Subject: Rear brake caliper for light vans

Hello,

Workshops that look after 3.5 t vans keep asking us for complete rear calipers, because road salt seizes the old ones. Please design a floating disc brake caliper with a cable-worked parking brake. We'd sell 20,000 a year of this hand, without carrier, guide pins, pads, hose or cable. It should arrive clean and ready to bolt on.

It must fit what is on the van. The guide pins take M8 bolts 152 mm apart, one above the other, on a line 120 mm from the axle's centre. The disc is 285 mm across and 16 mm thick, scrapped at 14. Pads are 18 mm thick new and changed at 9. The hose end is M10 x 1, and the cable's sheath end needs a 16 mm hole. The wheel leaves us 200 mm across the pins, 210 mm along them and 125 mm toward the axle. Fitters work alone, so keep it under 4.5 kg.

The pedal should give at least 16 kN on the pads at 100 bar. Panic stops reach 160 bar, and that must not bend anything. The fluid is the usual glycol type.

Two of these must park a laden van on a 20% slope with no more than 750 N in each cable. Tyre radius is 350 mm; reckon on pad friction of 0.35. The cab lever can draw 42 mm of cable at each wheel. Drivers often pull 1000 N and now and then 1500 N, and the brake must still work afterwards. Nobody will adjust it between pad changes, so it has to follow the wear by itself.

We need a works cost of about 45 euros. The manufacturer has machining, presses, welding and assembly in house. Its suppliers cover iron and aluminium casting, forging, cold heading, sintering, rubber and plastics moulding, springs, heat treatment, plating and standard parts.

Regards,
Purchasing, brake spares

# The design

**What the van asks for**

I start with the slope. A 3.5 t van on 20% pulls downhill with 3500 x 9.81 x 0.196 = 6.7 kN, so each rear wheel holds 3.4 kN. At a 350 mm tyre and a 120 mm disc radius that is 9.8 kN of friction, and two pad faces at 0.35 need 14.0 kN of clamp. From 750 N of cable that is a true ratio of nearly 19. The 42 mm of cable sets the other limit.

The pedal is simpler. 16 kN at 100 bar needs a 45.1 mm piston. I take 48 mm, which gives 18.1 kN, and 29 kN at 160 bar.

The carrier's pins mean that one piston can serve both pads: it pushes the inner pad, and the housing slides back and pulls the outer one. The cable should work the same piston. A second, mechanical clamp would need its own pads and bridge, and neither the 45 euros nor the space allows that.

**Turning 750 N into 14 kN**

The lever turns a shaft at the rear of the cylinder, and something must turn rotation into thrust. I settle on 1.5 mm of lift over 40 degrees. A steep screw 20 mm across would be cheap. Even with all 42 mm of cable it gives 750 x 42 / 1.5 = 21 kN without losses, and friction of 0.12 leaves about 62%, or 13 kN. That is too little.

Rolling balls lose far less, so I use a ball ramp: three 9.5 mm balls on a 19 mm circle, in tracks of 5 mm radius, with a needle bearing behind to take the thrust. The cable works on an arm of at least 49 mm. At 750 N, less about 1.2 N m for the return springs, I get 35.5 N m x 0.698 rad / 1.5 mm = 16.5 kN before friction. The ramp may lose 15% and still hold the van. The cable moves 37 mm.

Both ramps are 16MnCr5, cold headed, then machined and case hardened. The output ramp has three lugs that slide in the housing, so it can only advance. It carries a threaded rod and is my spindle. A ramp spring pushes it back with about 210 N, held by a drawn sheet cup under a circlip.

**Following 20 mm of wear**

Two pads lose 18 mm and the disc 2, and I allow 0.5 mm of clearance. The ramp cannot cover 20.5 mm: at its ratio that would take half a metre of cable. So an adjuster nut runs on the spindle inside the piston. Its thread has a 16 mm lead on 12 mm diameter, about 25 degrees, steep enough for a light axial push to spin it. When the piston moves out beyond the thread's play, a wave washer pushes the nut after it.

Under parking thrust the nut must not spin. It presses a 20 degree cone into the piston, which holds about twice the torque that the thread can make.

Housing stretch at high pressure must not count as wear. I seal the nut's nose in a 9.5 mm pocket and vent the pocket's end. At 100 bar the fluid then presses the nut into its cone with 71 mm² x 10 MPa = 0.7 kN, against the washer's 89 N. The spindle has thread for 21.5 mm of travel.

**A bridge over the disc**

The housing is cylinder, bridge, two fingers and two ears. Aluminium would save weight, but it is dearer, softer and weaker in the roots of the fingers. The 4.5 kg limit lets iron in and the cost aim picks it: EN-GJS-600-3, sand cast in one piece and zinc plated. A two-piece body would add bolts and a machined joint in the main load path.

The mould parts through the cylinder's axis and the ears, and a sand core forms the throat. The fingers leave a gap 55 mm wide, so the boring tools reach the 48 mm bore from the front. The bridge's inside is an arc of 147 mm about the axle, at least 4.5 mm clear of the disc. From retracted piston to fingers is 52.5 mm, against 52 mm of new pads and disc. At the seal groove the wall is 5 mm; 160 bar gives about 95 MPa of hoop stress there. The finger roots are the hard place.

The bleed port faces the upper pin, so air can leave. All rubber is EPDM, because of the glycol fluid. The piston is cold-extruded C10C, ground and hard chromed against salt, and runs 0.08 mm free in the bore. Its square seal also draws it back after braking.

**Pressed steel at the rear**

The lever and the cable bracket could be forgings. At 20,000 a year a progressive die is cheaper per piece, and S355 strip is enough if I treat the lever. Its six spline teeth carry up to 81 N m at 1500 N, at least 390 MPa of bearing pressure on 3.5 mm strip. Soft S355 yields at 355, so the lever is case hardened, and baked after plating. The bracket is 4.5 mm strip on two M6 screws, whose heads are also the lever's stops.

I buy the balls, needle bearings, washers, bush, O-rings, back-up ring, circlips and M6 screws. Their standard seats fix much of the bore.

**Putting it together**

The bush is pressed in from the rear; the shaft's back-up ring and O-ring go in from the front. With the housing mouth up, the thrust washer and needle bearing go in over a guide rod that centres them, then the input ramp, cage, balls, spindle, spring and holder one by one, and the circlip shuts them in. Then come the piston seal and boot. The piston, loaded with its nut and bearing, is wound onto the spindle. Bracket, inlet plug, dust seal, lever, return spring, bleed screw and cap follow.

**Against the brief**

- Pedal force: met, 18.1 kN at 100 bar.
- 160 bar without bending: missed. I estimate up to 360 MPa in the roots, against 370 proof stress. A proof test well above 160 bar would leave a slight set, and a margin of 3% is too little for a brake. The 37 kN of a 1500 N pull would bring 360 x 37 / 29 = 459 MPa. Before release the bridge must be made thicker at the finger roots than in the model that follows, enough to take a fifth off that stress and leave a margin besides. How much to add to the bridge's back and how much to the fingers' front has to be worked out in a stress calculation of the whole housing. It may cost 0.6 kg and 13 mm of height at most.
- Slope at 750 N: to be tested; 16.5 kN before friction, 14.0 needed.
- Cable travel: 37 mm of 42, met. Whether 1.5 mm of lift covers clearance and stretch needs a bench test.
- Pulls of 1000 and 1500 N: 1500 N is missed as drawn, the rest is to be tested. At 1500 N the ramp pushes with up to 37 kN before friction, more than 160 bar does, so the housing's roots as now drawn see up to 459 MPa against 370 and take a set until the bridge is thickened, and the adjuster nut sees about 400 MPa. The ramp's thrust bearing must be checked against its static rating at that load. The bracket's inner bend edge yields locally from about 690 N; I estimate a set of 0.02 mm at 1500 N. As 1000 N comes often, fatigue must be worked out there and at the finger roots, which then see about 310 MPa, and either made thicker if it falls short. The lever may set by 0.05 mm and the balls dent their tracks by microns. The spindle's uncased thread depends on a core of about 37 HRC.
- Wear: met, 21.5 mm for 20.5.
- Size: met as drawn, about 180 x 189 x 112 mm of 200 x 210 x 125. The thicker bridge has 13 mm of height left to grow into.
- Mass: estimated at 3.9 kg as drawn, to be weighed with the thicker bridge.
- Pins, disc, pads, hose and sheath: met, with 9 mm holes 152 mm apart, at least 4.5 mm over the disc, 52.5 mm for 52, an M10 x 1 port and a 16 mm hole.
- Clean and ready to bolt on: met, with a plugged inlet and a capped bleed screw.
- Road salt: not shown. A salt spray test must prove that the piston and the shaft, bare steel behind its dust seal, stay free.
- Cost: not costed. The one-piece iron casting, pressed lever and bracket, headed blanks and catalogue bearings serve it. The single-point eight-start threads and milled tracks work against it. Suppliers' prices and our machining times have to be added up before release.

Some weak spots stay open. The bracket's tab stands 19 degrees off the cable's line at rest and 25 at full stroke, and should be turned toward it. The bracket is located only by its screws and may slip once to the edge of its holes. The adjuster leaves only about 0.12 mm of running clearance at each pad, which is on the low side: drag has to be measured, and the thread's play widened if the pads rub.

design.py (build123d, millimetres) builds the pieces and their assembly, and ends with product, the parts list, where each made piece names the folder of its shop programs. Its other words: bodies: what moves as one, the first standing still; joins: how the copies of a body hold; joints: a tree, each at 0 in the pose drawn; holds_by: the pair that keeps a setting, or hand, or load; stops: copies that meet at the end of a range; couples: gears, screws, belts and cables; followers: pushed along until they touch; springs: their two ends; order: each copy with the way it comes from, and how far; show: about six seconds of the product at work; stands: false if it is held, hung or bolted down; mounted: what a wall, door or bench holds; comes_out: pulls right out; planet: wheels on a carrier; bends: pressed aside as the other moves; part_of: the larger machine; yearly: how many are made in a year; spec: the ratings, loads, sizes and flows of such a product; turn: leaves its place by turning; lead: screwed in along its way. Part 1 of 2:

FILE: design.py
"""Rear floating brake caliper with a ball-ramp parking brake."""
import math

from build123d import *


# Housing: y runs along the cylinder from the bracket's seat, z from the cylinder's axis; the mould parts at z = 0
MID = 4.5  # the bridge and the ears stand this far off the cylinder
STOCK, DRAFT = 1.5, 2
NOSE_Y, NOSE_D = -6, 30
MOUTH_Y, FINGER_Y, FRONT_Y = 88, 147.5, 169
BARREL = [(0, -12), (16.5, -12), (17.5, 1, 2), (23, 1, 3), (26, 23, 8), (31.5, 34, 8), (32, 73, 4), (37, 78, 4), (37, 86, 3), (33, 92), (0, 92)]
RIM_Z, WAIST_Z, BACK_Z, BACK_R = -16.5, -22, -48.5, 100  # back of the bridge
BRIDGE_END, CHIN_Z = 156, -30  # the front slopes back from here
BRIDGE_PLAN = [(20, 68, 8), (56, 84, 8), (64.5, 97, 14), (64.5, 149, 14), (49, BRIDGE_END, 16)]
BRIDGE_SOLE = [(16, 82, 6), (32, 89, 6), (36, 103, 12), (37, 141, 8), (30, BRIDGE_END - 8, 6)]
HAUNCH = {54: [(29.5, -2), (28, -13), (21, -21), (8, -29)], 85: [(36, -3), (50, -17), (44, -28), (16, -44)]}  # from the cylinder into the bridge: half sections at y
FINGER_SIDE = [(52.5, BACK_Z - 5), (54, WAIST_Z, 40), (52, 4, 3), (45, 4, 3), (42.5, 18.5, 3)]
FOOT_AT, FOOT = (45, 144.5), [(0, -14), (7, -14), (14.5, -5.5), (14, -1), (10, 3, 10), (7, 12), (0, 12)]  # blends each finger's outer root into the rim
GAP_R, CROWN_R, BOW_R = 27.5, 75, 300  # between the fingers; their outer face in side view and in plan
GAP_MOUTH = (30, 8)  # the gap flares toward the pads: radius, depth
CHANNEL_R, WINDOW = 32, (123, 26, 28)  # room for the boot; pad inspection window: y, width, length
HOLLOW_R, HOLLOW_Z = 19, -38  # round the window, where the bridge neither pulls nor pushes
LEDGE_Z, LEDGE_R, ROOT_R, MOUTH_ROOT_R = -27, 147, 6, 10  # the arc that clears the pads, and its roots at fingers and cylinder
RECESS = (105.5, 139, 53.5, 1.5, 6)  # for the disc's rim: from, to, half width, depth, run-out
EAR_SPAN, EAR_D, EAR_Y, EAR_T, EAR_HOLE, SPOT_D = 152, 23, 33, 12, 9, 25  # holes for M8 guide pin bolts
EARS = [(MID + side * EAR_SPAN / 2, 0) for side in (-1, 1)]
NUB = (16.5, 8)  # lug on the right ear: reach, half height
# Arms to the ears: sections of (x, from y, to y, bottom, top)
LEFT_ARM = [(-16, 27, 58, -22, 18), (-28, 29.5, 53, -17, 15), (-39, 32, 48, -10.5, 10.5), (-50, 33.5, 45.5, -6.5, 7.5), (-61, 34, 44.5, -5.5, 7), (-72, 34, 44.5, -5.5, 7)]
RIGHT_ARM = [(12, 27, 72, -24, 21), (26, 28, 66, -23, 20), (38, 30.5, 57, -19.5, 19), (50, 32.5, 49, -12.5, 16), (61, 34, 45.5, -7, 14), (72, 34, 44.5, -6.5, 12.5), (81, 34, 44.5, -6.5, 11)]
HEEL_PLAN, HEEL_Z = [(33, 2.5, 7), (35, 30, 5), (20, 35, 6)], (-27, -17)  # the ledge under the cylinder's rear
PIP = (11.5, 75, 7, 14, 35.5)  # lug on the cylinder: x, y, width, length, top
BOLT_R, BOLT_ANGLE, BOLT_DEPTH, PAD_R = 28.5, 30, 15, 7  # M6 bracket screws
BOLTS = [(side * BOLT_R * math.sin(math.radians(BOLT_ANGLE)), BOLT_R * math.cos(math.radians(BOLT_ANGLE))) for side in (-1, 1)]
PORT_D, PORT_PITCH, PORT_DRILL = 10, 1, 9  # M10 x 1 for the brake hose and the bleed screw
INLET, INLET_BOSS, INLET_MOUTH, INLET_THREAD, INLET_DEPTH = (2.5, -27.5), 9, (10.5, 1), 8, 10  # ISO 4038 flare port
INLET_WAY, INLET_REACH, INLET_RIB = 3.3, 38.5, (7, 46)  # the drilling to the bore, and its rib: radius, length
SCALLOP_D, SCALLOP_OFF, SCALLOP_W = 40, 7.5, 3.5  # opens that drilling to the bore's end
BLEED_Y, BLEED_RISE, BLEED_R, BLEED_BOSS = 36, 16, 51, 10
BLEED_THREAD, BLEED_DEPTH, BLEED_WAY, POINT = 12, 16, 3, 118

# Bore and what lies in it
BORE, CORED_D, LEAD_IN, LEAD_ANGLE = 48, 43, 0.5, 30
SHAFT_D, SHAFT_HOLE, BUSH_D, BUSH_L = 15, 15.1, 17, 8  # ISO 3547 wrapped bush, pressed in from the rear up to the land that backs the seal
BUSH_Y = NOSE_Y + LEAD_IN
GLAND_D, GLAND_L, SHAFT_CORD, BACK_UP_T = 18.2, 4.1, 2, 1.4  # ISO 3601 gland for an O-ring 15 x 2 and one back-up ring
FLOOR_Y, CAVITY_D = 8.5, 32
GLAND_Y = FLOOR_Y - GLAND_L
LUG_R, LUG_D, LUG_Y, LUG_ROOT, LUGS = 13, 14, 20.5, 1.6, 3
STEP_Y, STEP_D = 29, 45
HOUSING_CLIP = dict(groove=47.5, slot=1.85, thick=1.75, lug=6.2, width=4.3, gap=7.5, margin=3.8)  # DIN 472 45 x 1.75
PISTON_CLIP = dict(groove=37, slot=1.6, thick=1.5, lug=5.4, width=3.4, gap=6.8, margin=3)  # DIN 472 35 x 1.5
CLIP_Y = 30.5
BORE_Y = CLIP_Y + HOUSING_CLIP["slot"] + HOUSING_CLIP["margin"]
SEAL_Y, SEAL_GROOVE_D, SEAL_GROOVE_W, ROLL_BACK = 72, 54, 4, 0.6
SEAL_W, SEAL_H = 2.9, 3.5
BOOT_Y, BOOT_GROOVE_D, BOOT_GROOVE_W, BOOT_MOUTH_D = 81, 64, 4, 61
BOOT_WALL, BOOT_GAP, BOOT_FOLD, BOOT_GRIP, LIP_GRIP = 1, 1.1, 6, 0.4, 0.7
RACE_T, NEEDLE_T = 1, 2  # AS washers and AXK needle cages
RAMP_RACE, NUT_RACE = (15, 28), (20, 35)

# Ball ramp and adjuster
STROKE, LIFT, WEAR = 40, 1.5, 21.5  # wear: down to two 8.5 pads on a 14 disc
BALL_D, TRACK_D, BALL_R, BALLS, GROOVE_RUN = 9.5, 10, 9.5, 3, (3, -26)  # the tracks' radius is 0.526 of the ball's diameter
RAMP_D, RAMP_T, RAMP_GAP = 31, 6, 4
RAMP_Y = FLOOR_Y + RACE_T + NEEDLE_T
BALL_Y = RAMP_Y + RAMP_T + RAMP_GAP / 2
SPINDLE_Y = BALL_Y + RAMP_GAP / 2
JOURNAL_D, SHAFT_THREAD = 14.97, 14
SPLINE_D, SPLINE_ROOT, FLUTE_D, SPLINE_PLAY, SPLINE_TEETH = 14, 10.8, 4, 0.05, 2 * BALLS  # it stands alike whichever track a ball drops into
SPLINE_CORNER = 0.6  # rounds the roots of the hardened lever's teeth
CAGE_T, CAGE_HOLE, CAGE_MOUTH = 1.5, 4.5, 7
SPINDLE_L, PILOT, NECK_D, NECK_END, SLIDE_PLAY = 57, (17, 2), 9.4, 22, 0.3
THREAD_D, LEAD, STARTS, THREAD_DEPTH, THREAD_TIP, THREAD_ANGLE = 12, 16, 8, 1.2, 0.75, 30  # Tr 12 x 16 P2: at 25 degrees the wave washer spins the nut
HOLDER_D, HOLDER_T, HOLDER_H, HOLDER_R, HOLDER_FLANGE, HOLDER_HOLE = 29.5, 1, 23, 2, 44.6, 18
HOLDER_WINDOW, FLANGE_HOLES = (12, 14, 2), (18.5, 8, 3)  # they let the air out to the bleed screw: width, height, corner; radius, count, diameter
HOLDER_Y = CLIP_Y + HOUSING_CLIP["slot"] - HOUSING_CLIP["thick"] - HOLDER_T
SPRING_D, SPRING_WIRE, SPRING_COILS, SPRING_FREE = 24, 3, 2.5, 30  # the holder is in its seat before the spring bears
SPRING_Y = SPINDLE_Y + RAMP_T
SPRING_L = HOLDER_Y + HOLDER_H - HOLDER_T - SPRING_Y
PISTON_D, PISTON_Y, PISTON_L, PISTON_BORE, SKIRT_D = 47.92, 38, 57, 35, 43
PISTON_CLIP_Z, CONE_Z, CONE_END, CONE_D, CONE_ANGLE = 27.5, 37.5, 46, 33, 20  # the cone holds twice the thread's torque
POCKET_D, POCKET_Z = 9.5, 53  # for the nut's sealed nose
LIP_Z, LIP_W, LIP_D = 50, 3.2, 44.5  # the boot's groove
DISH, NOTCH = (30, 2.5), (6, 2.5)
VENT_D, VENT_Z, VENT_TILT = 2, 47.5, 13  # from under the boot to the dry end of the pocket
WAVE = (27.8, 34.6, 0.46, 2)  # inside, outside, thickness, working height
STACK_Y = PISTON_Y + PISTON_CLIP_Z + PISTON_CLIP["thick"]
NUT_Y, NUT_FACE, NUT_L, NUT_BORE, NUT_DEPTH, NUT_THREAD, RELIEF_D, RELIEF_END = 41.5, 42, 48.5, 10, 39.5, 18, 12.6, 38.5
TAIL, SHANK_D, FLANGE_D, NUT_NOSE_D = (16.5, 17), 19.9, 32, 9.44
FLANGE_Z = STACK_Y + 3 * RACE_T + WAVE[3] + NEEDLE_T - NUT_Y
NUT_GLAND, NUT_O_RING = (44, 2.7, 6), (6, 2)  # from, width, diameter; bore, cord
AIR_D, AIR_Z, AIR_DEPTH = 2, 21, 5  # four holes across the relief and two through the cone's face let the air out

# Bracket: outlines are (x, z, corner radius); a bend is (start, heading, width, angle, radius, flare), and its flange lies to the left of it
BRACKET_T, TAB_FLARE = 4.5, 6
BOLT_HOLE, CABLE_HOLE, CABLE_AT = 6.4, 16, (-20.5, 14.5)  # ISO 273 fine holes: the screws carry the cable's pull in shear
TAB_L, BRACKET_R = 49, 6  # the edge sweeps through a wide bend, so that the cable's pull meets no notch
TAB_BEND = ((-44.5, 47.5), 3, TAB_L, -83, BRACKET_R, (0, TAB_FLARE / 2, TAB_FLARE))
ARM_BEND = ((22, 57.5), -67.5, 19, -90, BRACKET_R, (0, 0, 0))
PLATE_FOOT = [(23, 31, 6), (22.5, 16, 7), (13, 16.5, 3), (0, 25.5, 20), (-13, 16.5, 3), (-20, 16, 6), (-36.5, 28.5, 14), (-41, 41.5, 20)]
PLATE_NOTCH = [(5, 47, 2), (15.5, 49.5, 12)]
TAB = [(-TAB_FLARE, 0), (TAB_L, 0), (TAB_L, 28.5, 21), (-35, 28.5, 11), (-35, 1.5, 10), (-TAB_FLARE - 0.8, 1.5, 2.5)]
ARM_NOTCH = 76  # the spring's hook bears here, well off the line through the shaft and the lever's notch at full stroke
ARM = [(0, 0), (22, 0, 15), (64, 10, 8), (67.5, -3.5, 1.5), (ARM_NOTCH, -3, 2.2), (ARM_NOTCH, -8, 2.2), (66, -11, 2), (65, -18, 2), (86, -13.5, 2), (83, -2.5, 8), (92, 13, 12), (83, 27, 10), (0, 3, 2)]

# Lever
LEVER_T, LEVER_Y, REST_ANGLE = 3.5, -11, 61
BOLT_L, HEAD_D, HEAD_H, WASHER_T = 20, 10, 6, 1.6  # ISO 4762 M6 on ISO 7089 washers
BUTTON, BUTTON_L = (7.5, 1.6, 5.8, 4.5), 12  # the lever's screw: flange radius and thickness, dome radius, height
STOP_Z = BOLT_R * math.cos(math.radians(BOLT_ANGLE + STROKE)) - HEAD_D / 2  # this edge meets the left screw head at full stroke
CRANK_BEND = ((-30, -40.5), 112, 27.5, -100, 4, (0, 0, 0))  # 100 degrees at most in the die, on a radius that the strip bears
WEB_L, SLOT_W, SLOT_WAY = 3.6, 4, -20  # the crank's flat; the spring's notch
HOOK_W, HOOK_FLARE = 9.5, 10  # the hook's bend widens into the web
HOOK_BEND = ((CRANK_BEND[2] - HOOK_W, WEB_L), 0, HOOK_W, -CRANK_BEND[3], CRANK_BEND[4], (HOOK_FLARE, 0, 0))
WEB = [(0, 0), (CRANK_BEND[2], 0), (CRANK_BEND[2], WEB_L), (CRANK_BEND[2] - HOOK_W - HOOK_FLARE, WEB_L)]
HOOK = [(0, 0), (HOOK_W, 0), (HOOK_W, 10, 5), (-12, 10.5, 2.5), (-10.5, 5, 2), (0, 4, 2.5)]

# Return spring: the wire's centre line
WIRE_D, COIL_AT, COIL_R, COIL_PITCH, COIL_FRONT = 2.5, (25.5, -23.5), 11.5, 3, -19
LEG_ANGLES, LEG_LENGTHS, COIL_TURNS, PRELOAD = (73, 45), (43.5, 32), 3, 35
COIL_ANGLE = 360 * COIL_TURNS + 180 + LEG_ANGLES[1] - LEG_ANGLES[0]
PIN_R, PIN_L, BARB_L = 3, 10, 8  # through the lever and back behind it
SPLAY, SPLAY_AT, SPLAY_R = 16, 2, 8  # the second leg leans toward the bracket's arm
CURL_R, CURL_ANGLE, CURL_L = 4.5, 115, 5

# Bleed screw, cap, plug and dust seal
BLEED_HEX, HEX_L, NIPPLE_L, NIPPLE_D, NIPPLE_NECK, BLEED_NECK, CROSS_HOLE = 10, 4, 8, 7, 5.5, 7.5, 2.5
BLEED_STAND = 3
CAP_D, CAP_L, CAP_GRIP = 10.5, 10.5, 0.15
PLUG_D, PLUG_T, PLUG_L, PLUG_GRIP = 13, 1.2, 5, 0.3
DUST_D, DUST_WALL, DUST_GAP, STRETCH = 34, 2, 0.3, 1.055


def away(length, angle, start=(0, 0)):
    return start[0] + length * math.cos(math.radians(angle)), start[1] + length * math.sin(math.radians(angle))


def lean(height, angle=DRAFT):
    return abs(height) * math.tan(math.radians(angle))


def outline(points):
    """A face through (x, y) or (x, y, corner radius)."""
    face = Face(Wire.make_polygon([p[:2] for p in points]))
    for x, y, *radius in points:
        if radius:
            face = face.fillet_2d(radius[0], [face.vertices().sort_by_distance((x, y, 0))[0]])
    return face if face.normal_at().Z > 0 else -face


def both_sides(half, middle=MID):
    return [(middle + x, *rest) for x, *rest in half] + [(middle - x, *rest) for x, *rest in half[::-1]]


def drafted(a, b, low, high, under=2.5, over=2.5):
    """A section from a to b that leans in above and below the parting."""
    return outline([(a, 0), (a + lean(low), low, under), (b - lean(low), low, under), (b, 0), (b - lean(high), high, over), (a + lean(high), high, over)])


def turned(profile):
    """A profile of (radius, z) revolved about z."""
    with BuildPart() as part:
        with BuildSketch(Plane.XZ):
            add(outline(profile))
        revolve(axis=Axis.Z)
    return part.part


def ring(inside, outside, length, start=0):
    return turned([(inside / 2, start), (outside / 2, start), (outside / 2, start + length), (inside / 2, start + length)])


def drilled(*steps):
    """A hole down from z = 0, in steps of (diameter, depth), that ends in the drill's point."""
    profile, top = [(0, 0)], 0
    for d, depth in steps:
        profile += [(d / 2, -top), (d / 2, -depth)]
        top = depth
    return turned(profile + [(0, -top - lean(d / 2, 90 - POINT / 2))])


def on_axis(y, x=0, z=0):
    """Stands a piece with its z along the cylinder."""
    return Location((x, y, z), (-90, 0, 0))


def from_rear(y, x=0, z=0):
    """Stands a piece with its z toward the lever."""
    return Location((x, y, z), (90, 0, 0))


BLEED_OUT = Vector(-math.cos(math.radians(BLEED_RISE)), 0, math.sin(math.radians(BLEED_RISE)))
BLEED_PORT = Plane(Vector(0, BLEED_Y, 0) + BLEED_OUT * BLEED_R, (0, 1, 0), BLEED_OUT)
SCALLOP_AT = tuple(Vector(INLET).normalized() * SCALLOP_OFF)[:2]
LEAD_L = lean(LEAD_IN, 90 - LEAD_ANGLE)


def bridge():
    with BuildPart() as part:
        for z, plan in ((WAIST_Z, BRIDGE_PLAN), (BACK_Z - 2, BRIDGE_SOLE)):
            with BuildSketch(Plane.XY.offset(z)):
                add(outline(both_sides(plan)))
        loft(ruled=True)
        with Locations(on_axis(0, MID, BACK_Z + BACK_R)):
            Cylinder(BACK_R, 400, mode=Mode.INTERSECT)
        fillet(part.faces().sort_by(Axis.Z)[0].edges(), 7)
        extrude(part.faces().sort_by(Axis.Z)[-1], RIM_Z - WAIST_Z, taper=DRAFT)
        fillet(part.faces().sort_by(Axis.Z)[-1].edges(), 2.5)
        with BuildSketch(Plane.XZ.offset(-FRONT_Y)):
            add(outline([GAP[0][:2], *GAP[1:3], GAP[3][:2]]))
        extrude(amount=FRONT_Y - WINDOW[0], mode=Mode.SUBTRACT)
    return part.part


def haunch():
    with BuildPart() as part:
        for y, half in HAUNCH.items():
            with BuildSketch(Plane.XZ.offset(-y)):
                add(outline(both_sides(half, 0)))
        loft(ruled=True)
        extrude(part.faces().sort_by(Axis.Y)[-1], MOUTH_Y + MOUTH_ROOT_R + 2 - y)
    return part.part


FINGER_TIP = FINGER_SIDE[-1][1]
GAP = both_sides([(GAP_R + lean(FINGER_TIP), FINGER_TIP, 2.5), (GAP_R - lean(GAP_R), -GAP_R, GAP_R - 1)], 0)


def fingers():
    side = both_sides(FINGER_SIDE)
    with BuildPart() as crown:
        with BuildSketch(Plane.YZ.offset(MID)):
            with Locations((FRONT_Y - CROWN_R, WAIST_Z)):
                Circle(CROWN_R)
        revolve(axis=Axis((MID, FRONT_Y - BOW_R, 0), (0, 0, 1)))
    with BuildPart() as part:
        with BuildSketch(Plane.XZ.offset(-FRONT_Y - 1)) as face:
            add(outline(side[:5] + GAP + side[5:]))
            with Locations((MID, BACK_Z + BACK_R)):
                Circle(BACK_R - 0.5, mode=Mode.INTERSECT)
            fillet(face.vertices().filter_by(lambda v: v.Y < WAIST_Z - 10), 8)
        extrude(amount=FRONT_Y + ROOT_R + 3 - FINGER_Y)
        add(crown.part, mode=Mode.INTERSECT)
        fillet(part.faces().filter_by(GeomType.TORUS).edges(), 2)
        split(bisect_by=Plane((0, FRONT_Y, CHIN_Z), z_dir=(0, -1, 1)))
        with Locations(*both_sides([(*FOOT_AT, RIM_Z)])):
            add(turned(FOOT))
    return part.part


def arm(rows):
    with BuildPart() as part:
        for x, y0, y1, low, high in rows:
            with BuildSketch(Plane.YZ.offset(x)):
                add(drafted(y0, y1, low, high, over=0.36 * (y1 - y0)))
        loft()
    return part.part


def heel():
    low, high = HEEL_Z
    with BuildPart() as part:
        with BuildSketch(Plane.XY.offset(WAIST_Z)):
            add(outline(both_sides(HEEL_PLAN)))
        plan = part.pending_faces[0]
        extrude(plan, high - WAIST_Z, taper=2 * DRAFT)
        extrude(plan, low - WAIST_Z, taper=2 * DRAFT)
        split(bisect_by=Plane((0, HEEL_PLAN[0][1], low + 0.1), z_dir=(0, -0.15, 1)))
        fillet(part.faces().sort_by(Axis.Z)[0].edges(), 2)
        fillet(part.faces().sort_by(Axis.Z)[-1].edges(), 4)
    return part.part


def trimmed(shape, y0, y1):
    """What lies between y0 and y1, with draft on both ends."""
    with BuildPart() as part:
        with BuildSketch(Plane.YZ):
            add(drafted(y0, y1, -60, 60, 1, 1))
        extrude(amount=120, both=True)
        add(shape, mode=Mode.INTERSECT)
    return part.part


def blended(body, *limbs):
    """Joins each (limb, fillet radius) to the body."""
    for limb, radius in limbs:
        joined = body + limb
        body = joined.fillet(radius, new_edges(body, limb, combined=joined))
    return body


def pip():
    x, y, width, length, top = PIP
    with BuildPart() as part:
        with BuildSketch(Plane.XY.offset(top - 10)):
            with Locations((x, y)):
                SlotOverall(length + 2, width + 2, rotation=90)
        extrude(amount=10, taper=3 * DRAFT)
        fillet(part.faces().sort_by(Axis.Z)[-1].edges(), 2.5)
    return part.part


def nub():
    reach, half = NUB
    with BuildPart() as part:
        with BuildSketch(Plane.XZ.offset(-EAR_Y - 2)):
            add(outline([(EARS[1][0] + x, *rest) for x, *rest in ((0, -half - 2), (reach - 1, -half, 4), (reach, 0, 9), (reach - 1, half, 4), (0, half + 2))]))
        extrude(amount=4 - EAR_T)
        fillet(part.faces().filter_by(Axis.Y).edges().filter_by(lambda e: e.center().X > EARS[1][0] + 1), 2)
    return part.part


def bracket_pad():
    x, z = BOLTS[1]
    with BuildPart() as part:
        with BuildSketch(Plane.XZ.offset(5)):
            add(outline(both_sides([(x + PAD_R + 2, 0), (x + PAD_R, z + PAD_R - 1, PAD_R - 1)], 0)))
        extrude(amount=-27.5)
        fillet(part.faces().sort_by(Axis.Y)[-1].edges().filter_by(lambda e: e.center().Z > 1), 5)
    return trimmed(part.part, -STOCK - 1, 80)


def throat():
    """What the sand core keeps free: the room for pads and disc, and the bore."""
    y0, y1, half, depth, run_out = RECESS
    ledge, cast_r = on_axis(0, MID, LEDGE_Z + LEDGE_R), LEDGE_R - STOCK
    at_root = STOCK + 1.2  # the faces lean with the draft, and keep their stock at the top
    at_axis = at_root - lean(cast_r, DRAFT / 2)
    with BuildPart() as recess:
        with BuildSketch(Plane.XY.offset(RIM_Z + 3)):
            add(outline(both_sides([(half, y0 - run_out), (half, y1 + run_out)])))
        extrude(amount=-20, taper=5 * DRAFT)
        add(ledge * turned([(0, y0 - run_out / 2), (LEDGE_R - depth, y0 - run_out / 2), (LEDGE_R + depth, y0 + run_out / 2, 10), (LEDGE_R + depth, y1 - run_out / 2, 10),
                            (LEDGE_R - depth, y1 + run_out / 2), (0, y1 + run_out / 2)]), mode=Mode.INTERSECT)
    with BuildPart() as part:
        add(ledge * turned([(0, MOUTH_Y + at_axis), (cast_r, MOUTH_Y + at_root, MOUTH_ROOT_R - STOCK), (cast_r, FINGER_Y - at_root, ROOT_R - STOCK), (0, FINGER_Y - at_axis)]))
        add(recess.part)
        with Locations(on_axis(0)):
            add(turned([(0, STEP_Y + 3), (CORED_D / 2 - 1, STEP_Y + 3, 6), (CORED_D / 2, MOUTH_Y + at_root), (BOOT_MOUTH_D / 2 - 0.5, MOUTH_Y + at_root), (CHANNEL_R, MOUTH_Y + 8, 10), (CHANNEL_R, WINDOW[0]), (0, WINDOW[0])]))
    return part.part

def gap_mouth():
    radius, depth = GAP_MOUTH
    with BuildPart() as part:
        with BuildSketch(Plane.XZ.offset(-FINGER_Y - depth)):
            add(outline(both_sides([(GAP_R - 0.5, 0), (GAP_R - 1.5, -GAP_R - 2, 8)], 0)))
        extrude(amount=FINGER_Y - WINDOW[0])
        with Locations(on_axis(FINGER_Y)):
            add(turned([(0, -20), (radius, -20), (radius, -1), (GAP_R - 2, depth), (0, depth)]), mode=Mode.INTERSECT)
    return part.part

def casting():
    """The housing as cast, with stock on the faces that fit."""
    eyes = [trimmed(on_axis(0, *ear) * Solid.make_cylinder(EAR_D / 2, MOUTH_Y), EAR_Y - STOCK, EAR_Y + EAR_T + STOCK) for ear in EARS]
    left, right = blended(arm(LEFT_ARM), (eyes[0], 1.5)), blended(arm(RIGHT_ARM), (eyes[1], 1.5), (nub(), 2))
    barrel = trimmed(on_axis(0) * turned(BARREL), NOSE_Y - STOCK - 0.5, 110)
    bleed_boss = BLEED_PORT * turned([(0, 0), (BLEED_BOSS, 0, 1), (BLEED_BOSS + 0.5, -28), (0, -28)])
    inlet_boss = turned([(0, -3), (INLET_BOSS, -3), (INLET_BOSS + 0.5, INLET_DEPTH + 6, 6), (INLET_RIB[0], INLET_DEPTH + 12, 6), (*INLET_RIB, 6), (0, INLET_RIB[1])])
    with BuildPart() as part:
        add(blended(barrel, (left, 6), (right, 4), (pip(), 2), (bleed_boss, 3)))
        add([bracket_pad(), heel(), bridge(), haunch(), fingers()])
        add(trimmed(on_axis(0, *INLET) * inlet_boss, -STOCK - 1, 80))
        add(throat(), mode=Mode.SUBTRACT)
        add(gap_mouth(), mode=Mode.SUBTRACT)
        with Locations((0, WINDOW[0] - 3, HOLLOW_Z)):
            add(turned([(0, 0), (HOLLOW_R, 0, 3), (HOLLOW_R + 5, WAIST_Z - HOLLOW_Z), (0, WAIST_Z - HOLLOW_Z)]), mode=Mode.SUBTRACT)
        with BuildSketch(Plane.XY.offset(LEDGE_Z)):
            with Locations((0, WINDOW[0])):
                RectangleRounded(*WINDOW[1:], 8)
        extrude(amount=-25, taper=-2 * DRAFT, mode=Mode.SUBTRACT)
    return part.part


def bore_profile():
    clip_end, seal_end, boot_end = CLIP_Y + HOUSING_CLIP["slot"], SEAL_Y + SEAL_GROOVE_W, BOOT_Y + BOOT_GROOVE_W
    steps = [(BUSH_D + 2 * LEAD_IN, NOSE_Y - 3, NOSE_Y), (BUSH_D, BUSH_Y, BUSH_Y + BUSH_L), (SHAFT_HOLE, BUSH_Y + BUSH_L, GLAND_Y),
             (GLAND_D, GLAND_Y, FLOOR_Y - LEAD_L), (GLAND_D + 2 * LEAD_IN, FLOOR_Y), (CAVITY_D, FLOOR_Y, STEP_Y),
             (STEP_D, STEP_Y, CLIP_Y), (HOUSING_CLIP["groove"], CLIP_Y, clip_end), (STEP_D, clip_end, BORE_Y), (BORE, BORE_Y, SEAL_Y), (SEAL_GROOVE_D, SEAL_Y, seal_end),
             (BORE + 2 * ROLL_BACK, seal_end), (BORE, seal_end + ROLL_BACK, BOOT_Y - LEAD_L), (BORE + 2 * LEAD_IN, BOOT_Y), (BOOT_GROOVE_D, BOOT_Y, boot_end), (BOOT_MOUTH_D, boot_end, MOUTH_Y + 4)]
    return [(0, steps[0][1]), *[(d / 2, y) for d, *ends in steps for y in ends], (0, steps[-1][2])]


def make_housing():
    with BuildPart() as part:
        add(casting())
        with Locations(on_axis(0, MID, LEDGE_Z + LEDGE_R)):
            add(turned([(0, MOUTH_Y), (LEDGE_R, MOUTH_Y, MOUTH_ROOT_R), (LEDGE_R, FINGER_Y, ROOT_R), (0, FINGER_Y)]), mode=Mode.SUBTRACT)
        with Locations(on_axis(0)):
            add([turned(bore_profile()), turned([(0, -20), (55, -20), (55, 0), (NOSE_D / 2, 0), (NOSE_D / 2, NOSE_Y), (0, NOSE_Y)])], mode=Mode.SUBTRACT)
        with BuildSketch(Plane.XZ.offset(-LUG_Y)):
            with PolarLocations(LUG_R, LUGS, 90):
                Circle(LUG_D / 2)
        extrude(amount=LUG_Y - BORE_Y, mode=Mode.SUBTRACT)
        with Locations(*[on_axis(EAR_Y + EAR_T / 2, *ear) for ear in EARS]):
            Hole(EAR_HOLE / 2, EAR_T)
            with Locations((0, 0, EAR_T), (0, 0, -EAR_T)):
                Cylinder(SPOT_D / 2, EAR_T, mode=Mode.SUBTRACT)
        add([from_rear(0, *at) * drilled((6, BOLT_DEPTH), (5, BOLT_DEPTH + 3)) for at in BOLTS], mode=Mode.SUBTRACT)
        add(from_rear(0, *INLET) * drilled(INLET_MOUTH, (PORT_D, INLET_THREAD), (PORT_DRILL, INLET_DEPTH)), mode=Mode.SUBTRACT)
        add([from_rear(0, *INLET) * drilled((INLET_WAY, INLET_REACH)), on_axis(BORE_Y, *SCALLOP_AT) * Solid.make_cylinder(SCALLOP_D / 2, SCALLOP_W)], mode=Mode.SUBTRACT)
        add([BLEED_PORT * drilled((PORT_D, BLEED_THREAD), (PORT_DRILL, BLEED_DEPTH)), BLEED_PORT * drilled((BLEED_WAY, BLEED_R - STEP_D / 2 + 1))], mode=Mode.SUBTRACT)
    return part.part


def bend_ends(bend):
    start, heading, width, *_ = bend
    return [start, away(width, heading, start)]


def flared(bend, share):
    """How far a bend's metal reaches beyond its start, at that share of its angle; its flare is a Bezier curve."""
    first, middle, last = bend[-1]
    return first * (1 - share) ** 2 + 2 * middle * share * (1 - share) + last * share ** 2


def bent(plane, bend, thickness):
    """The bend's metal, and the plane of the flange beyond it."""
    start, heading, width, angle, radius, flare = bend
    root = Plane(plane.location * Location((*start, 0), heading))
    axis = Axis(root.from_local_coords((0, 0, thickness + radius if angle > 0 else -radius)), root.x_dir * math.copysign(1, angle))

    def section(a, b, over=0):
        return Wire.make_polygon([root.from_local_coords(p) for p in ((a, 0, -over), (b, 0, -over), (b, 0, thickness + over), (a, 0, thickness + over))])

    metal = Solid.revolve(Face(section(-2 * max(flare), width)), abs(angle), axis)
    if any(flare):
        metal -= Solid.make_loft([section(-3 * max(flare), -flared(bend, k / 10), 1).rotate(axis, abs(angle) * k / 10) for k in range(-1, 12)])
    return metal, Plane(Vertex(root.origin).rotate(axis, abs(angle)).center(), root.x_dir, root.z_dir.rotate(Axis((0, 0, 0), axis.direction), abs(angle)))


PLATE = bend_ends(TAB_BEND) + PLATE_NOTCH + bend_ends(ARM_BEND) + PLATE_FOOT


def make_cable_bracket():
    tab_bend, tab = bent(Plane.XY, TAB_BEND, BRACKET_T)
    arm_bend, spring_arm = bent(Plane.XY, ARM_BEND, BRACKET_T)
    with BuildPart() as part:
        with BuildSketch():
            add(outline(PLATE))
            with Locations(*BOLTS):
                Circle(BOLT_HOLE / 2, mode=Mode.SUBTRACT)
        with BuildSketch(tab):
            add(outline(TAB))
            with Locations(CABLE_AT):
                Circle(CABLE_HOLE / 2, mode=Mode.SUBTRACT)
        with BuildSketch(spring_arm):
            add(outline(ARM))
        extrude(amount=BRACKET_T)
        add([tab_bend, arm_bend])
    return part.part


def spring_path():
    """From the end in the lever, down one leg, round the coil and up the other leg to the hook in the bracket."""
    with BuildLine() as path:
        coil = Helix(COIL_PITCH, COIL_PITCH * COIL_ANGLE / 360, COIL_R, lefthand=True, mode=Mode.PRIVATE)
        coil = (on_axis(COIL_FRONT, *COIL_AT) * Rot(0, 0, -90 - LEG_ANGLES[0]) * coil).edge()
        first, second = (Vector(x, 0, z) for x, z in (away(1, angle) for angle in LEG_ANGLES))
        knee = coil @ 0 + first * (LEG_LENGTHS[0] + PIN_R)
        behind = knee + Vector(0, PIN_L, 0)
        FilletPolyline(behind - first * BARB_L, behind, knee, coil @ 0, radius=PIN_R)
        add(coil)
        side, kink = Vector(0, 1, 0).cross(second), coil @ 1 + second * SPLAY_AT
        onward = (second + Vector(0, lean(1, SPLAY), 0)).normalized()
        end = kink + onward * LEG_LENGTHS[1]
        FilletPolyline(coil @ 1, kink, end, radius=SPLAY_R)
        curl = ThreePointArc(*[end + side * CURL_R * (1 - math.cos(a)) + onward * CURL_R * math.sin(a) for a in (0, math.radians(CURL_ANGLE / 2), math.radians(CURL_ANGLE))])
        Line(curl @ 1, curl @ 1 + curl % 1 * CURL_L)
    return path.wire()


def make_return_spring():
    path = spring_path()
    with BuildPart() as part:
        with BuildSketch(Plane(path @ 0, z_dir=path % 0)):
            Circle(WIRE_D / 2)
        sweep(path=path)
    return part.part


REST = [away(along, REST_ANGLE, away(HEAD_D / 2, REST_ANGLE - 90, BOLTS[1])) for along in (-9.5, 12)]  # the edge that rests on the right screw head
PIN = away(LEG_LENGTHS[0] + PIN_R, LEG_ANGLES[0], away(COIL_R, LEG_ANGLES[0] + 90, COIL_AT))
PIN_SEAT = [(*away(side * SLOT_W / 2, SLOT_WAY + 90, away(WIRE_D / 2, SLOT_WAY + 180, PIN)), SLOT_W / 2 - 0.05) for side in (1, -1)]
LEVER = (bend_ends(CRANK_BEND) + [(-31.5, -12, 9), (-31.5, STOP_Z, 1), (-18.5, STOP_Z, 8), (-9.5, 18, 14), (4, 18.5, 14), (*REST[0], 6), (*REST[1], 4), (37.5, 29.5, 3)]
         + [(*away(8.5, SLOT_WAY, PIN_SEAT[0]), 2), *PIN_SEAT, (*away(6, SLOT_WAY, PIN_SEAT[1]), 2), (31, 8, 10), (9, -8.5, 20), (-16.5, -35.5, 10)])


def spline_outline(play=0):
    with BuildSketch() as teeth:
        Circle(SPLINE_D / 2 + play)
        with PolarLocations((SPLINE_ROOT + FLUTE_D) / 2, SPLINE_TEETH):
            Circle(FLUTE_D / 2 - play, mode=Mode.SUBTRACT)
        fillet(teeth.vertices().filter_by(lambda v: abs(v.Y) > 0.1), SPLINE_CORNER + play)
    return teeth.sketch


def make_lever():
    crank, web = bent(Plane.XY, CRANK_BEND, LEVER_T)
    knee, hook = bent(web, HOOK_BEND, LEVER_T)
    with BuildPart() as part:
        with BuildSketch():
            add(outline(LEVER))
            add(spline_outline(SPLINE_PLAY), mode=Mode.SUBTRACT)
        with BuildSketch(web):
            add(outline(WEB))
        with BuildSketch(hook):
            add(outline(HOOK))
        extrude(amount=LEVER_T)
        add([crank, knee])
    return part.part


def track_height(angle):
    """How far a track's centre line stands over the face."""
    return (RAMP_GAP + TRACK_D - BALL_D) / 2 - LIFT / STROKE * angle


def ball_grooves():
    """Cut into a face at z = 0; each gets shallower clockwise."""
    centres = [(*away(BALL_R, a), track_height(a)) for a in (GROOVE_RUN[0], sum(GROOVE_RUN) / 2, GROOVE_RUN[1])]
    path = Edge.make_three_point_arc(*centres)
    ends = [Plane(path @ end, Vector(0, 0, 1).project_to_plane(Plane((0, 0, 0), z_dir=path % end)), path % end * way) for end, way in ((0, -1), (1, 1))]
    with BuildPart() as groove:
        with BuildSketch(ends[0]):
            Circle(TRACK_D / 2)
        sweep(path=path)
        with Locations(*ends):
            Sphere(TRACK_D / 2, arc_size1=0, align=None)
    return [Rot(0, 0, 360 * k / BALLS) * groove.part for k in range(BALLS)]


def thread_grooves(crest_r, way, start, end):
    """Single turns of a groove that goes in (-1) or out (1) from the crest, one at each pitch."""
    root_r, mouth_r = crest_r + way * THREAD_DEPTH, crest_r - way * 0.2
    half = THREAD_TIP / 2 + lean(THREAD_DEPTH + 0.2, THREAD_ANGLE / 2)
    with BuildPart() as turn:
        with BuildSketch(Plane.XZ):
            add(outline([(root_r, -THREAD_TIP / 2), (root_r, THREAD_TIP / 2), (mouth_r, half), (mouth_r, -half)]))
        sweep(path=Edge.make_helix(LEAD, LEAD, crest_r), is_frenet=True)
    return [Pos(0, 0, z) * turn.part for z in range(start, end, LEAD // STARTS)]


SHOULDER_Z = LEVER_Y - RAMP_Y
SHAFT_END = SHOULDER_Z - LEVER_T + 0.3  # short of the lever's face, so that the screw clamps
RAMP = [(0, SHOULDER_Z), (JOURNAL_D / 2 - 0.35, SHOULDER_Z), (JOURNAL_D / 2, SHOULDER_Z + 1), (JOURNAL_D / 2, -1.3), (JOURNAL_D / 2 - 0.2, -0.7), (JOURNAL_D / 2 - 0.2, 0, 0.45),
        (RAMP_D / 2, 0), (RAMP_D / 2, RAMP_T), (0, RAMP_T)]


def make_input_ramp():
    with BuildPart() as part:
        add(turned(RAMP))
        with BuildSketch(Plane.XY.offset(SHAFT_END)):
            add(spline_outline())
        extrude(amount=SHOULDER_Z - SHAFT_END)
        add(Location((0, 0, SHAFT_END), (180, 0, 0)) * drilled((6, SHAFT_THREAD), (5, SHAFT_THREAD + 3)), mode=Mode.SUBTRACT)
        with Locations((0, 0, RAMP_T)):
            add(ball_grooves(), mode=Mode.SUBTRACT)
    return part.part


def cage_outline():
    with BuildSketch() as flat:
        Circle(CAVITY_D / 2 - SLIDE_PLAY / 2)
        with PolarLocations(BALL_R, BALLS):
            Circle(BALL_D / 2 + 0.1, mode=Mode.SUBTRACT)
            Rectangle(BALL_D, CAGE_MOUTH, align=(Align.MIN, Align.CENTER), mode=Mode.SUBTRACT)
        fillet(flat.vertices().filter_by(lambda v: abs(v.Y) > 0.1), 0.8)
    return flat.sketch


def make_ball_cage():
    with BuildPart() as part:
        extrude(cage_outline(), CAGE_T)
        Hole(CAGE_HOLE / 2)
    return part.part


ROD = [(NECK_D / 2, NECK_END), (THREAD_D / 2, NECK_END + 2), (THREAD_D / 2, SPINDLE_L - 1.3), (NECK_D / 2, SPINDLE_L)]
HUB = [(BALL_R + 2, RAMP_T), (PILOT[0] / 2, RAMP_T, 0.6), (PILOT[0] / 2, RAMP_T + PILOT[1]), (NECK_D / 2, RAMP_T + PILOT[1], 1.5)]


def lugged_outline(root=LUG_ROOT):
    with BuildSketch() as plate:
        Circle(RAMP_D / 2)
        with PolarLocations(LUG_R, LUGS, -90):
            Circle(LUG_D / 2 - SLIDE_PLAY / 2)
        fillet(plate.vertices().filter_by(lambda v: abs(v.Y) > 0.1), root)
    return plate.sketch


def make_spindle():
    with BuildPart() as part:
        add(turned([(0, NECK_END), *ROD, (0, SPINDLE_L)]))
        for groove in thread_grooves(THREAD_D / 2, -1, NECK_END - LEAD + 1, SPINDLE_L + 1):
            add(groove, mode=Mode.SUBTRACT)
        add(turned([(0, 1), (HUB[0][0], 1), *HUB, ROD[0], (0, NECK_END)]))
        extrude(lugged_outline(), RAMP_T)
        with Locations(Rot(180, 0, 0)):
            add(ball_grooves(), mode=Mode.SUBTRACT)
    return part.part


def make_ramp_spring():
    return ring(SPRING_D - 2 * SPRING_WIRE, SPRING_D, SPRING_L)


def holder_faces(rim_r, hole_r):
    """The cup's inner face from rim to hole, and its outer face."""
    wall, small, large = HOLDER_D / 2, HOLDER_R, HOLDER_R + HOLDER_T
    return ([(rim_r, 0), (wall - HOLDER_T, 0, large), (wall - HOLDER_T, HOLDER_H - HOLDER_T, small), (hole_r, HOLDER_H - HOLDER_T)],
            [(rim_r, HOLDER_T), (wall, HOLDER_T, small), (wall, HOLDER_H, large), (hole_r, HOLDER_H)])


def make_spring_holder():
    inner, outer = holder_faces(HOLDER_FLANGE / 2, HOLDER_HOLE / 2)
    with BuildPart() as part:
        add(turned(inner + outer[::-1]))
        with BuildSketch(Plane.XZ, Plane.YZ):
            with Locations((0, HOLDER_H / 2)):
                RectangleRounded(*HOLDER_WINDOW)
        extrude(amount=HOLDER_D, both=True, mode=Mode.SUBTRACT)
        with PolarLocations(*FLANGE_HOLES[:2]):
            Hole(FLANGE_HOLES[2] / 2)
    return part.part


def cone_r(y):
    """Radius of the friction cone between nut and piston."""
    return CONE_D / 2 - lean(y - PISTON_Y - CONE_Z, CONE_ANGLE)


GLAND_END = NUT_GLAND[0] + NUT_GLAND[1]
NUT_CONE = [(FLANGE_D / 2, PISTON_Y + CONE_Z - NUT_Y + lean((CONE_D - FLANGE_D) / 2, 90 - CONE_ANGLE)), (cone_r(NUT_Y + NUT_FACE), NUT_FACE)]
NUT_REAR = [(TAIL[0] / 2 - 0.5, 0), (TAIL[0] / 2, 0.5), (TAIL[0] / 2, TAIL[1]), (SHANK_D / 2, TAIL[1] + 1), (SHANK_D / 2, FLANGE_Z), (FLANGE_D / 2, FLANGE_Z)]
NUT_NOSE = [(NUT_NOSE_D / 2, NUT_FACE), (NUT_NOSE_D / 2, NUT_L - 0.5), (NUT_NOSE_D / 2 - 0.5, NUT_L)]

NUT_INSIDE = [(NUT_BORE / 2, NUT_DEPTH), (NUT_BORE / 2, RELIEF_END), (RELIEF_D / 2, RELIEF_END), (RELIEF_D / 2, NUT_THREAD), (NUT_BORE / 2, NUT_THREAD), (NUT_BORE / 2, 1.3), (RELIEF_D / 2, 0)]
AIR_HOLES = ([(Rot(0, 0, a) * Location((SHANK_D / 2, 0, AIR_Z), (0, 90, 0))) for a in range(0, 360, 90)]
             + [Pos(side * RELIEF_D / 2, 0, NUT_FACE) for side in (-1, 1)])

def make_adjuster_nut():
    with BuildPart() as part:
        add(turned(NUT_REAR + NUT_CONE + NUT_NOSE + [(0, NUT_L), (0, NUT_DEPTH)] + NUT_INSIDE))
        add(ring(NUT_GLAND[2], SHANK_D, NUT_GLAND[1], NUT_GLAND[0]), mode=Mode.SUBTRACT)
        for groove in thread_grooves(NUT_BORE / 2, 1, -LEAD, NUT_THREAD + 1):
            add(groove, mode=Mode.SUBTRACT)
        with Locations(*AIR_HOLES):
            add(drilled((AIR_D, AIR_DEPTH)), mode=Mode.SUBTRACT)
    return part.part


PISTON_OUTSIDE = [(PISTON_D / 2 - 0.8, 0), (PISTON_D / 2, 2), (PISTON_D / 2, LIP_Z), (LIP_D / 2, LIP_Z), (LIP_D / 2, LIP_Z + LIP_W), (PISTON_D / 2, LIP_Z + LIP_W), (PISTON_D / 2, PISTON_L - 0.8),
                  (PISTON_D / 2 - 0.8, PISTON_L), (DISH[0] / 2 + DISH[1], PISTON_L), (DISH[0] / 2, PISTON_L - DISH[1]), (0, PISTON_L - DISH[1])]
POCKET = [(0, POCKET_Z), (POCKET_D / 2, POCKET_Z), (POCKET_D / 2, CONE_END + 0.8), (POCKET_D / 2 + 0.8, CONE_END)]
LAND_Z = PISTON_CLIP_Z - PISTON_CLIP["margin"]
PISTON_INSIDE = [(cone_r(PISTON_Y + CONE_END), CONE_END), (CONE_D / 2, CONE_Z), (PISTON_BORE / 2, CONE_Z), (PISTON_BORE / 2, LAND_Z), (SKIRT_D / 2, LAND_Z - (SKIRT_D - PISTON_BORE) / 2), (SKIRT_D / 2, 0)]
VENT = Location((PISTON_D / 2, 0, VENT_Z), (0, 90 + VENT_TILT, 0)) * Pos(0, 0, 1)
VENT_L = (PISTON_D - POCKET_D) / 2 + 2


def make_piston():
    with BuildPart() as part:
        add(turned(PISTON_OUTSIDE + POCKET + PISTON_INSIDE))
        add(ring(POCKET_D, PISTON_CLIP["groove"], PISTON_CLIP["slot"], PISTON_CLIP_Z), mode=Mode.SUBTRACT)
        with Locations((0, 0, PISTON_L)):
            Box(PISTON_D + 2, NOTCH[0], 2 * NOTCH[1], mode=Mode.SUBTRACT)  # for the wind-back tool
        add(VENT * drilled((VENT_D, VENT_L)), mode=Mode.SUBTRACT)
    return part.part


def make_piston_seal():
    return ring(SEAL_GROOVE_D - 2 * SEAL_H, SEAL_GROOVE_D, SEAL_W)


def boot_faces():
    """The boot's outer face from the housing's bead to the piston's, and its inner face; z = 0 is the cylinder's mouth."""
    walls = [BOOT_MOUTH_D / 2 - 0.3 - k * (BOOT_WALL + BOOT_GAP) for k in range(3)]
    seat, lip, large, small = BOOT_Y - MOUTH_Y, PISTON_Y + LIP_Z - MOUTH_Y, BOOT_WALL + BOOT_GAP / 2 - 0.05, BOOT_GAP / 2 - 0.05
    bead_r, lip_r, top, low = BOOT_GROOVE_D / 2 + BOOT_GRIP, LIP_D / 2 - LIP_GRIP, lip + LIP_W - 0.2, seat + 0.8
    outer = [(bead_r, seat + 0.2, 0.5), (bead_r, seat + BOOT_GROOVE_W - 0.2, 0.5), (walls[0], seat + BOOT_GROOVE_W - 0.2), (walls[0], BOOT_FOLD, large), (walls[1] - BOOT_WALL, BOOT_FOLD, large),
             (walls[1] - BOOT_WALL, low + BOOT_WALL, small), (walls[2], low + BOOT_WALL, small), (walls[2], top, 1), (lip_r, top, 0.5)]
    inner = [(lip_r, lip + 0.2, 0.5), (walls[2] - BOOT_WALL, lip + 0.2), (walls[2] - BOOT_WALL, low, large), (walls[1], low, large), (walls[1], BOOT_FOLD - BOOT_WALL, small),
             (walls[0] - BOOT_WALL, BOOT_FOLD - BOOT_WALL, small), (walls[0] - BOOT_WALL, seat + 0.2)]
    return outer, inner


def make_piston_boot():
    outer, inner = boot_faces()
    with BuildPart() as part:
        add(turned(outer + inner))
    return part.part


DUST_LIP, DUST_GRIP, DUST_SEAT = JOURNAL_D / 2 / STRETCH, NOSE_D / 2 / STRETCH, NOSE_Y - LEVER_Y
DUST = [(DUST_LIP, DUST_GAP), (DUST_D / 2, DUST_GAP, 1.5), (DUST_D / 2, -LEVER_Y - DUST_GAP), (DUST_GRIP, -LEVER_Y - DUST_GAP), (DUST_GRIP, DUST_SEAT), (DUST_GRIP - 1, DUST_SEAT),
        (DUST_GRIP - 1.5, DUST_GAP + DUST_WALL, 0.5), (DUST_LIP + DUST_WALL, DUST_GAP + DUST_WALL, 0.5), (DUST_LIP + DUST_WALL - 0.5, DUST_SEAT - 1), (DUST_LIP, DUST_SEAT - 1)]


def make_dust_seal():
    with BuildPart() as part:
        add(turned(DUST))
    return part.part


def seat_z(r):
    """Height of the bleed screw's cone; z = 0 is the face of the boss."""
    return -BLEED_DEPTH - lean(PORT_DRILL / 2 - r, 90 - POINT / 2)


HEX_TOP = BLEED_STAND + HEX_L
THREAD_END, CROSS_Z = 1.5 - BLEED_THREAD, 2 - BLEED_DEPTH
NIPPLE = [(NIPPLE_NECK / 2, HEX_TOP), (NIPPLE_NECK / 2, HEX_TOP + 3), (NIPPLE_D / 2, HEX_TOP + 4), (NIPPLE_D / 2, HEX_TOP + 5.5), (NIPPLE_NECK / 2, HEX_TOP + NIPPLE_L)]
BLEED_STEM = [(0, seat_z(1)), (1, seat_z(1)), (BLEED_NECK / 2, seat_z(BLEED_NECK / 2)), (BLEED_NECK / 2, THREAD_END - 0.7), (PORT_D / 2, THREAD_END), (PORT_D / 2, BLEED_STAND)]


def make_bleed_screw():
    with BuildPart() as part:
        add(turned(BLEED_STEM + [(NIPPLE_NECK / 2, BLEED_STAND)] + NIPPLE + [(0, HEX_TOP + NIPPLE_L)]))
        with BuildSketch(Plane.XY.offset(BLEED_STAND)):
            RegularPolygon(BLEED_HEX / 2, 6, major_radius=False)
        extrude(amount=HEX_L)
        add(Pos(0, 0, HEX_TOP + NIPPLE_L) * drilled((BLEED_WAY, HEX_TOP + NIPPLE_L - CROSS_Z + 1)), mode=Mode.SUBTRACT)
        with Locations(Location((0, 0, CROSS_Z), (0, 90, 0))):
            Hole(CROSS_HOLE / 2)
    return part.part


CAP_INSIDE = [(r - CAP_GRIP, z - HEX_TOP) for r, z in NIPPLE] + [(0, NIPPLE_L)]
CAP_OUTSIDE = [(0, CAP_L), (CAP_D / 2, CAP_L, 4.5), (CAP_D / 2, 0, 0.5)]


def make_bleed_cap():
    with BuildPart() as part:
        add(turned(CAP_INSIDE + CAP_OUTSIDE))
    return part.part


PLUG_R = (PORT_D + PLUG_GRIP) / 2
PLUG_INSIDE = [(PLUG_R - PLUG_T, -PLUG_T), (PLUG_R - PLUG_T - 0.1, PLUG_L - PLUG_T, 0.5), (0, PLUG_L - PLUG_T)]
PLUG_OUTSIDE = [(0, PLUG_L), (PLUG_R, PLUG_L, 0.6), (PLUG_R, 0), (PLUG_D / 2, 0), (PLUG_D / 2, -PLUG_T)]


def make_inlet_plug():
    with BuildPart() as part:
        add(turned(PLUG_INSIDE + PLUG_OUTSIDE))
    return part.part


def make_bracket_screw():
    with BuildPart() as part:
        add(turned([(0, -BOLT_L), (2.4, -BOLT_L), (3, 0.6 - BOLT_L), (3, 0), (HEAD_D / 2, 0), (HEAD_D / 2, HEAD_H, 0.5), (0, HEAD_H)]))
        with BuildSketch(Plane.XY.offset(HEAD_H)):
            RegularPolygon(2.5, 6, major_radius=False)
        extrude(amount=-3.3, mode=Mode.SUBTRACT)
    return part.part


def make_lever_screw():
    flange_r, flange_t, dome_r, height = BUTTON
    with BuildPart() as part:
        add(turned([(0, -BUTTON_L), (2.4, -BUTTON_L), (3, 0.6 - BUTTON_L), (3, 0), (flange_r, 0), (flange_r, flange_t, 1), (dome_r, flange_t), (dome_r - 1.3, height, 2.5), (0, height)]))
        with BuildSketch(Plane.XY.offset(height)) as socket:
            Circle(2.8)
            with PolarLocations(3.2, 6, 30):
                Circle(1.2, mode=Mode.SUBTRACT)
        extrude(amount=-2.5, mode=Mode.SUBTRACT)
    return part.part


def make_washer():
    return ring(6.4, 12, WASHER_T)


def make_lock_washer():
    with BuildPart() as part:
        add(ring(6.1, 11.8, WASHER_T))
        with Locations(Location((5, 0, WASHER_T / 2), (30, 0, 0))):
            Box(6, 0.4, 6, mode=Mode.SUBTRACT)
    return part.part


def make_circlip(groove, thick, lug, width, gap, **_):
    outer, hole = groove / 2, 2.5
    reach, across = outer - lug + hole, gap / 2 + hole
    turn = math.asin(across / reach)
    with BuildPart() as part:
        with BuildSketch() as flat:
            Circle(outer + width)
            with Locations((0, -0.2 * width)):
                Circle(outer - 0.8 * width, mode=Mode.SUBTRACT)
            with Locations(Rot(0, 0, math.degrees(turn)) * Pos(-gap / 4, -outer)):
                Rectangle(2 * hole + gap / 2, 2 * lug)
            mirror(about=Plane.YZ)
            Circle(outer, mode=Mode.INTERSECT)
            Rectangle(gap, groove, align=(Align.CENTER, Align.MAX), mode=Mode.SUBTRACT)
            fillet(flat.vertices(), 0.2 * width)
            with Locations(*[(side * across, -reach * math.cos(turn)) for side in (-1, 1)]):
                Circle(hole / 2, mode=Mode.SUBTRACT)
        extrude(amount=thick)
    return part.part


def make_wave_washer():
    inside, outside, thick, high = WAVE
    rims = [Edge.make_spline([(*away(d / 2, a), (high - thick) / 2 * (1 + math.cos(math.radians(3 * a)))) for a in range(0, 360, 10)], periodic=True) for d in (inside, outside)]
    with BuildPart() as part:
        extrude(Face.make_surface_from_curves(*rims), amount=thick, dir=(0, 0, 1))
    return part.part


def make_race(sizes, thick):
    return ring(sizes[0] + 0.1, sizes[1] - 0.2, thick)


def make_o_ring(bore, cord):
    return Torus((bore + cord) / 2, cord / 2)


def world(*point):
    return [point[0], point[1], point[2] - BACK_Z]
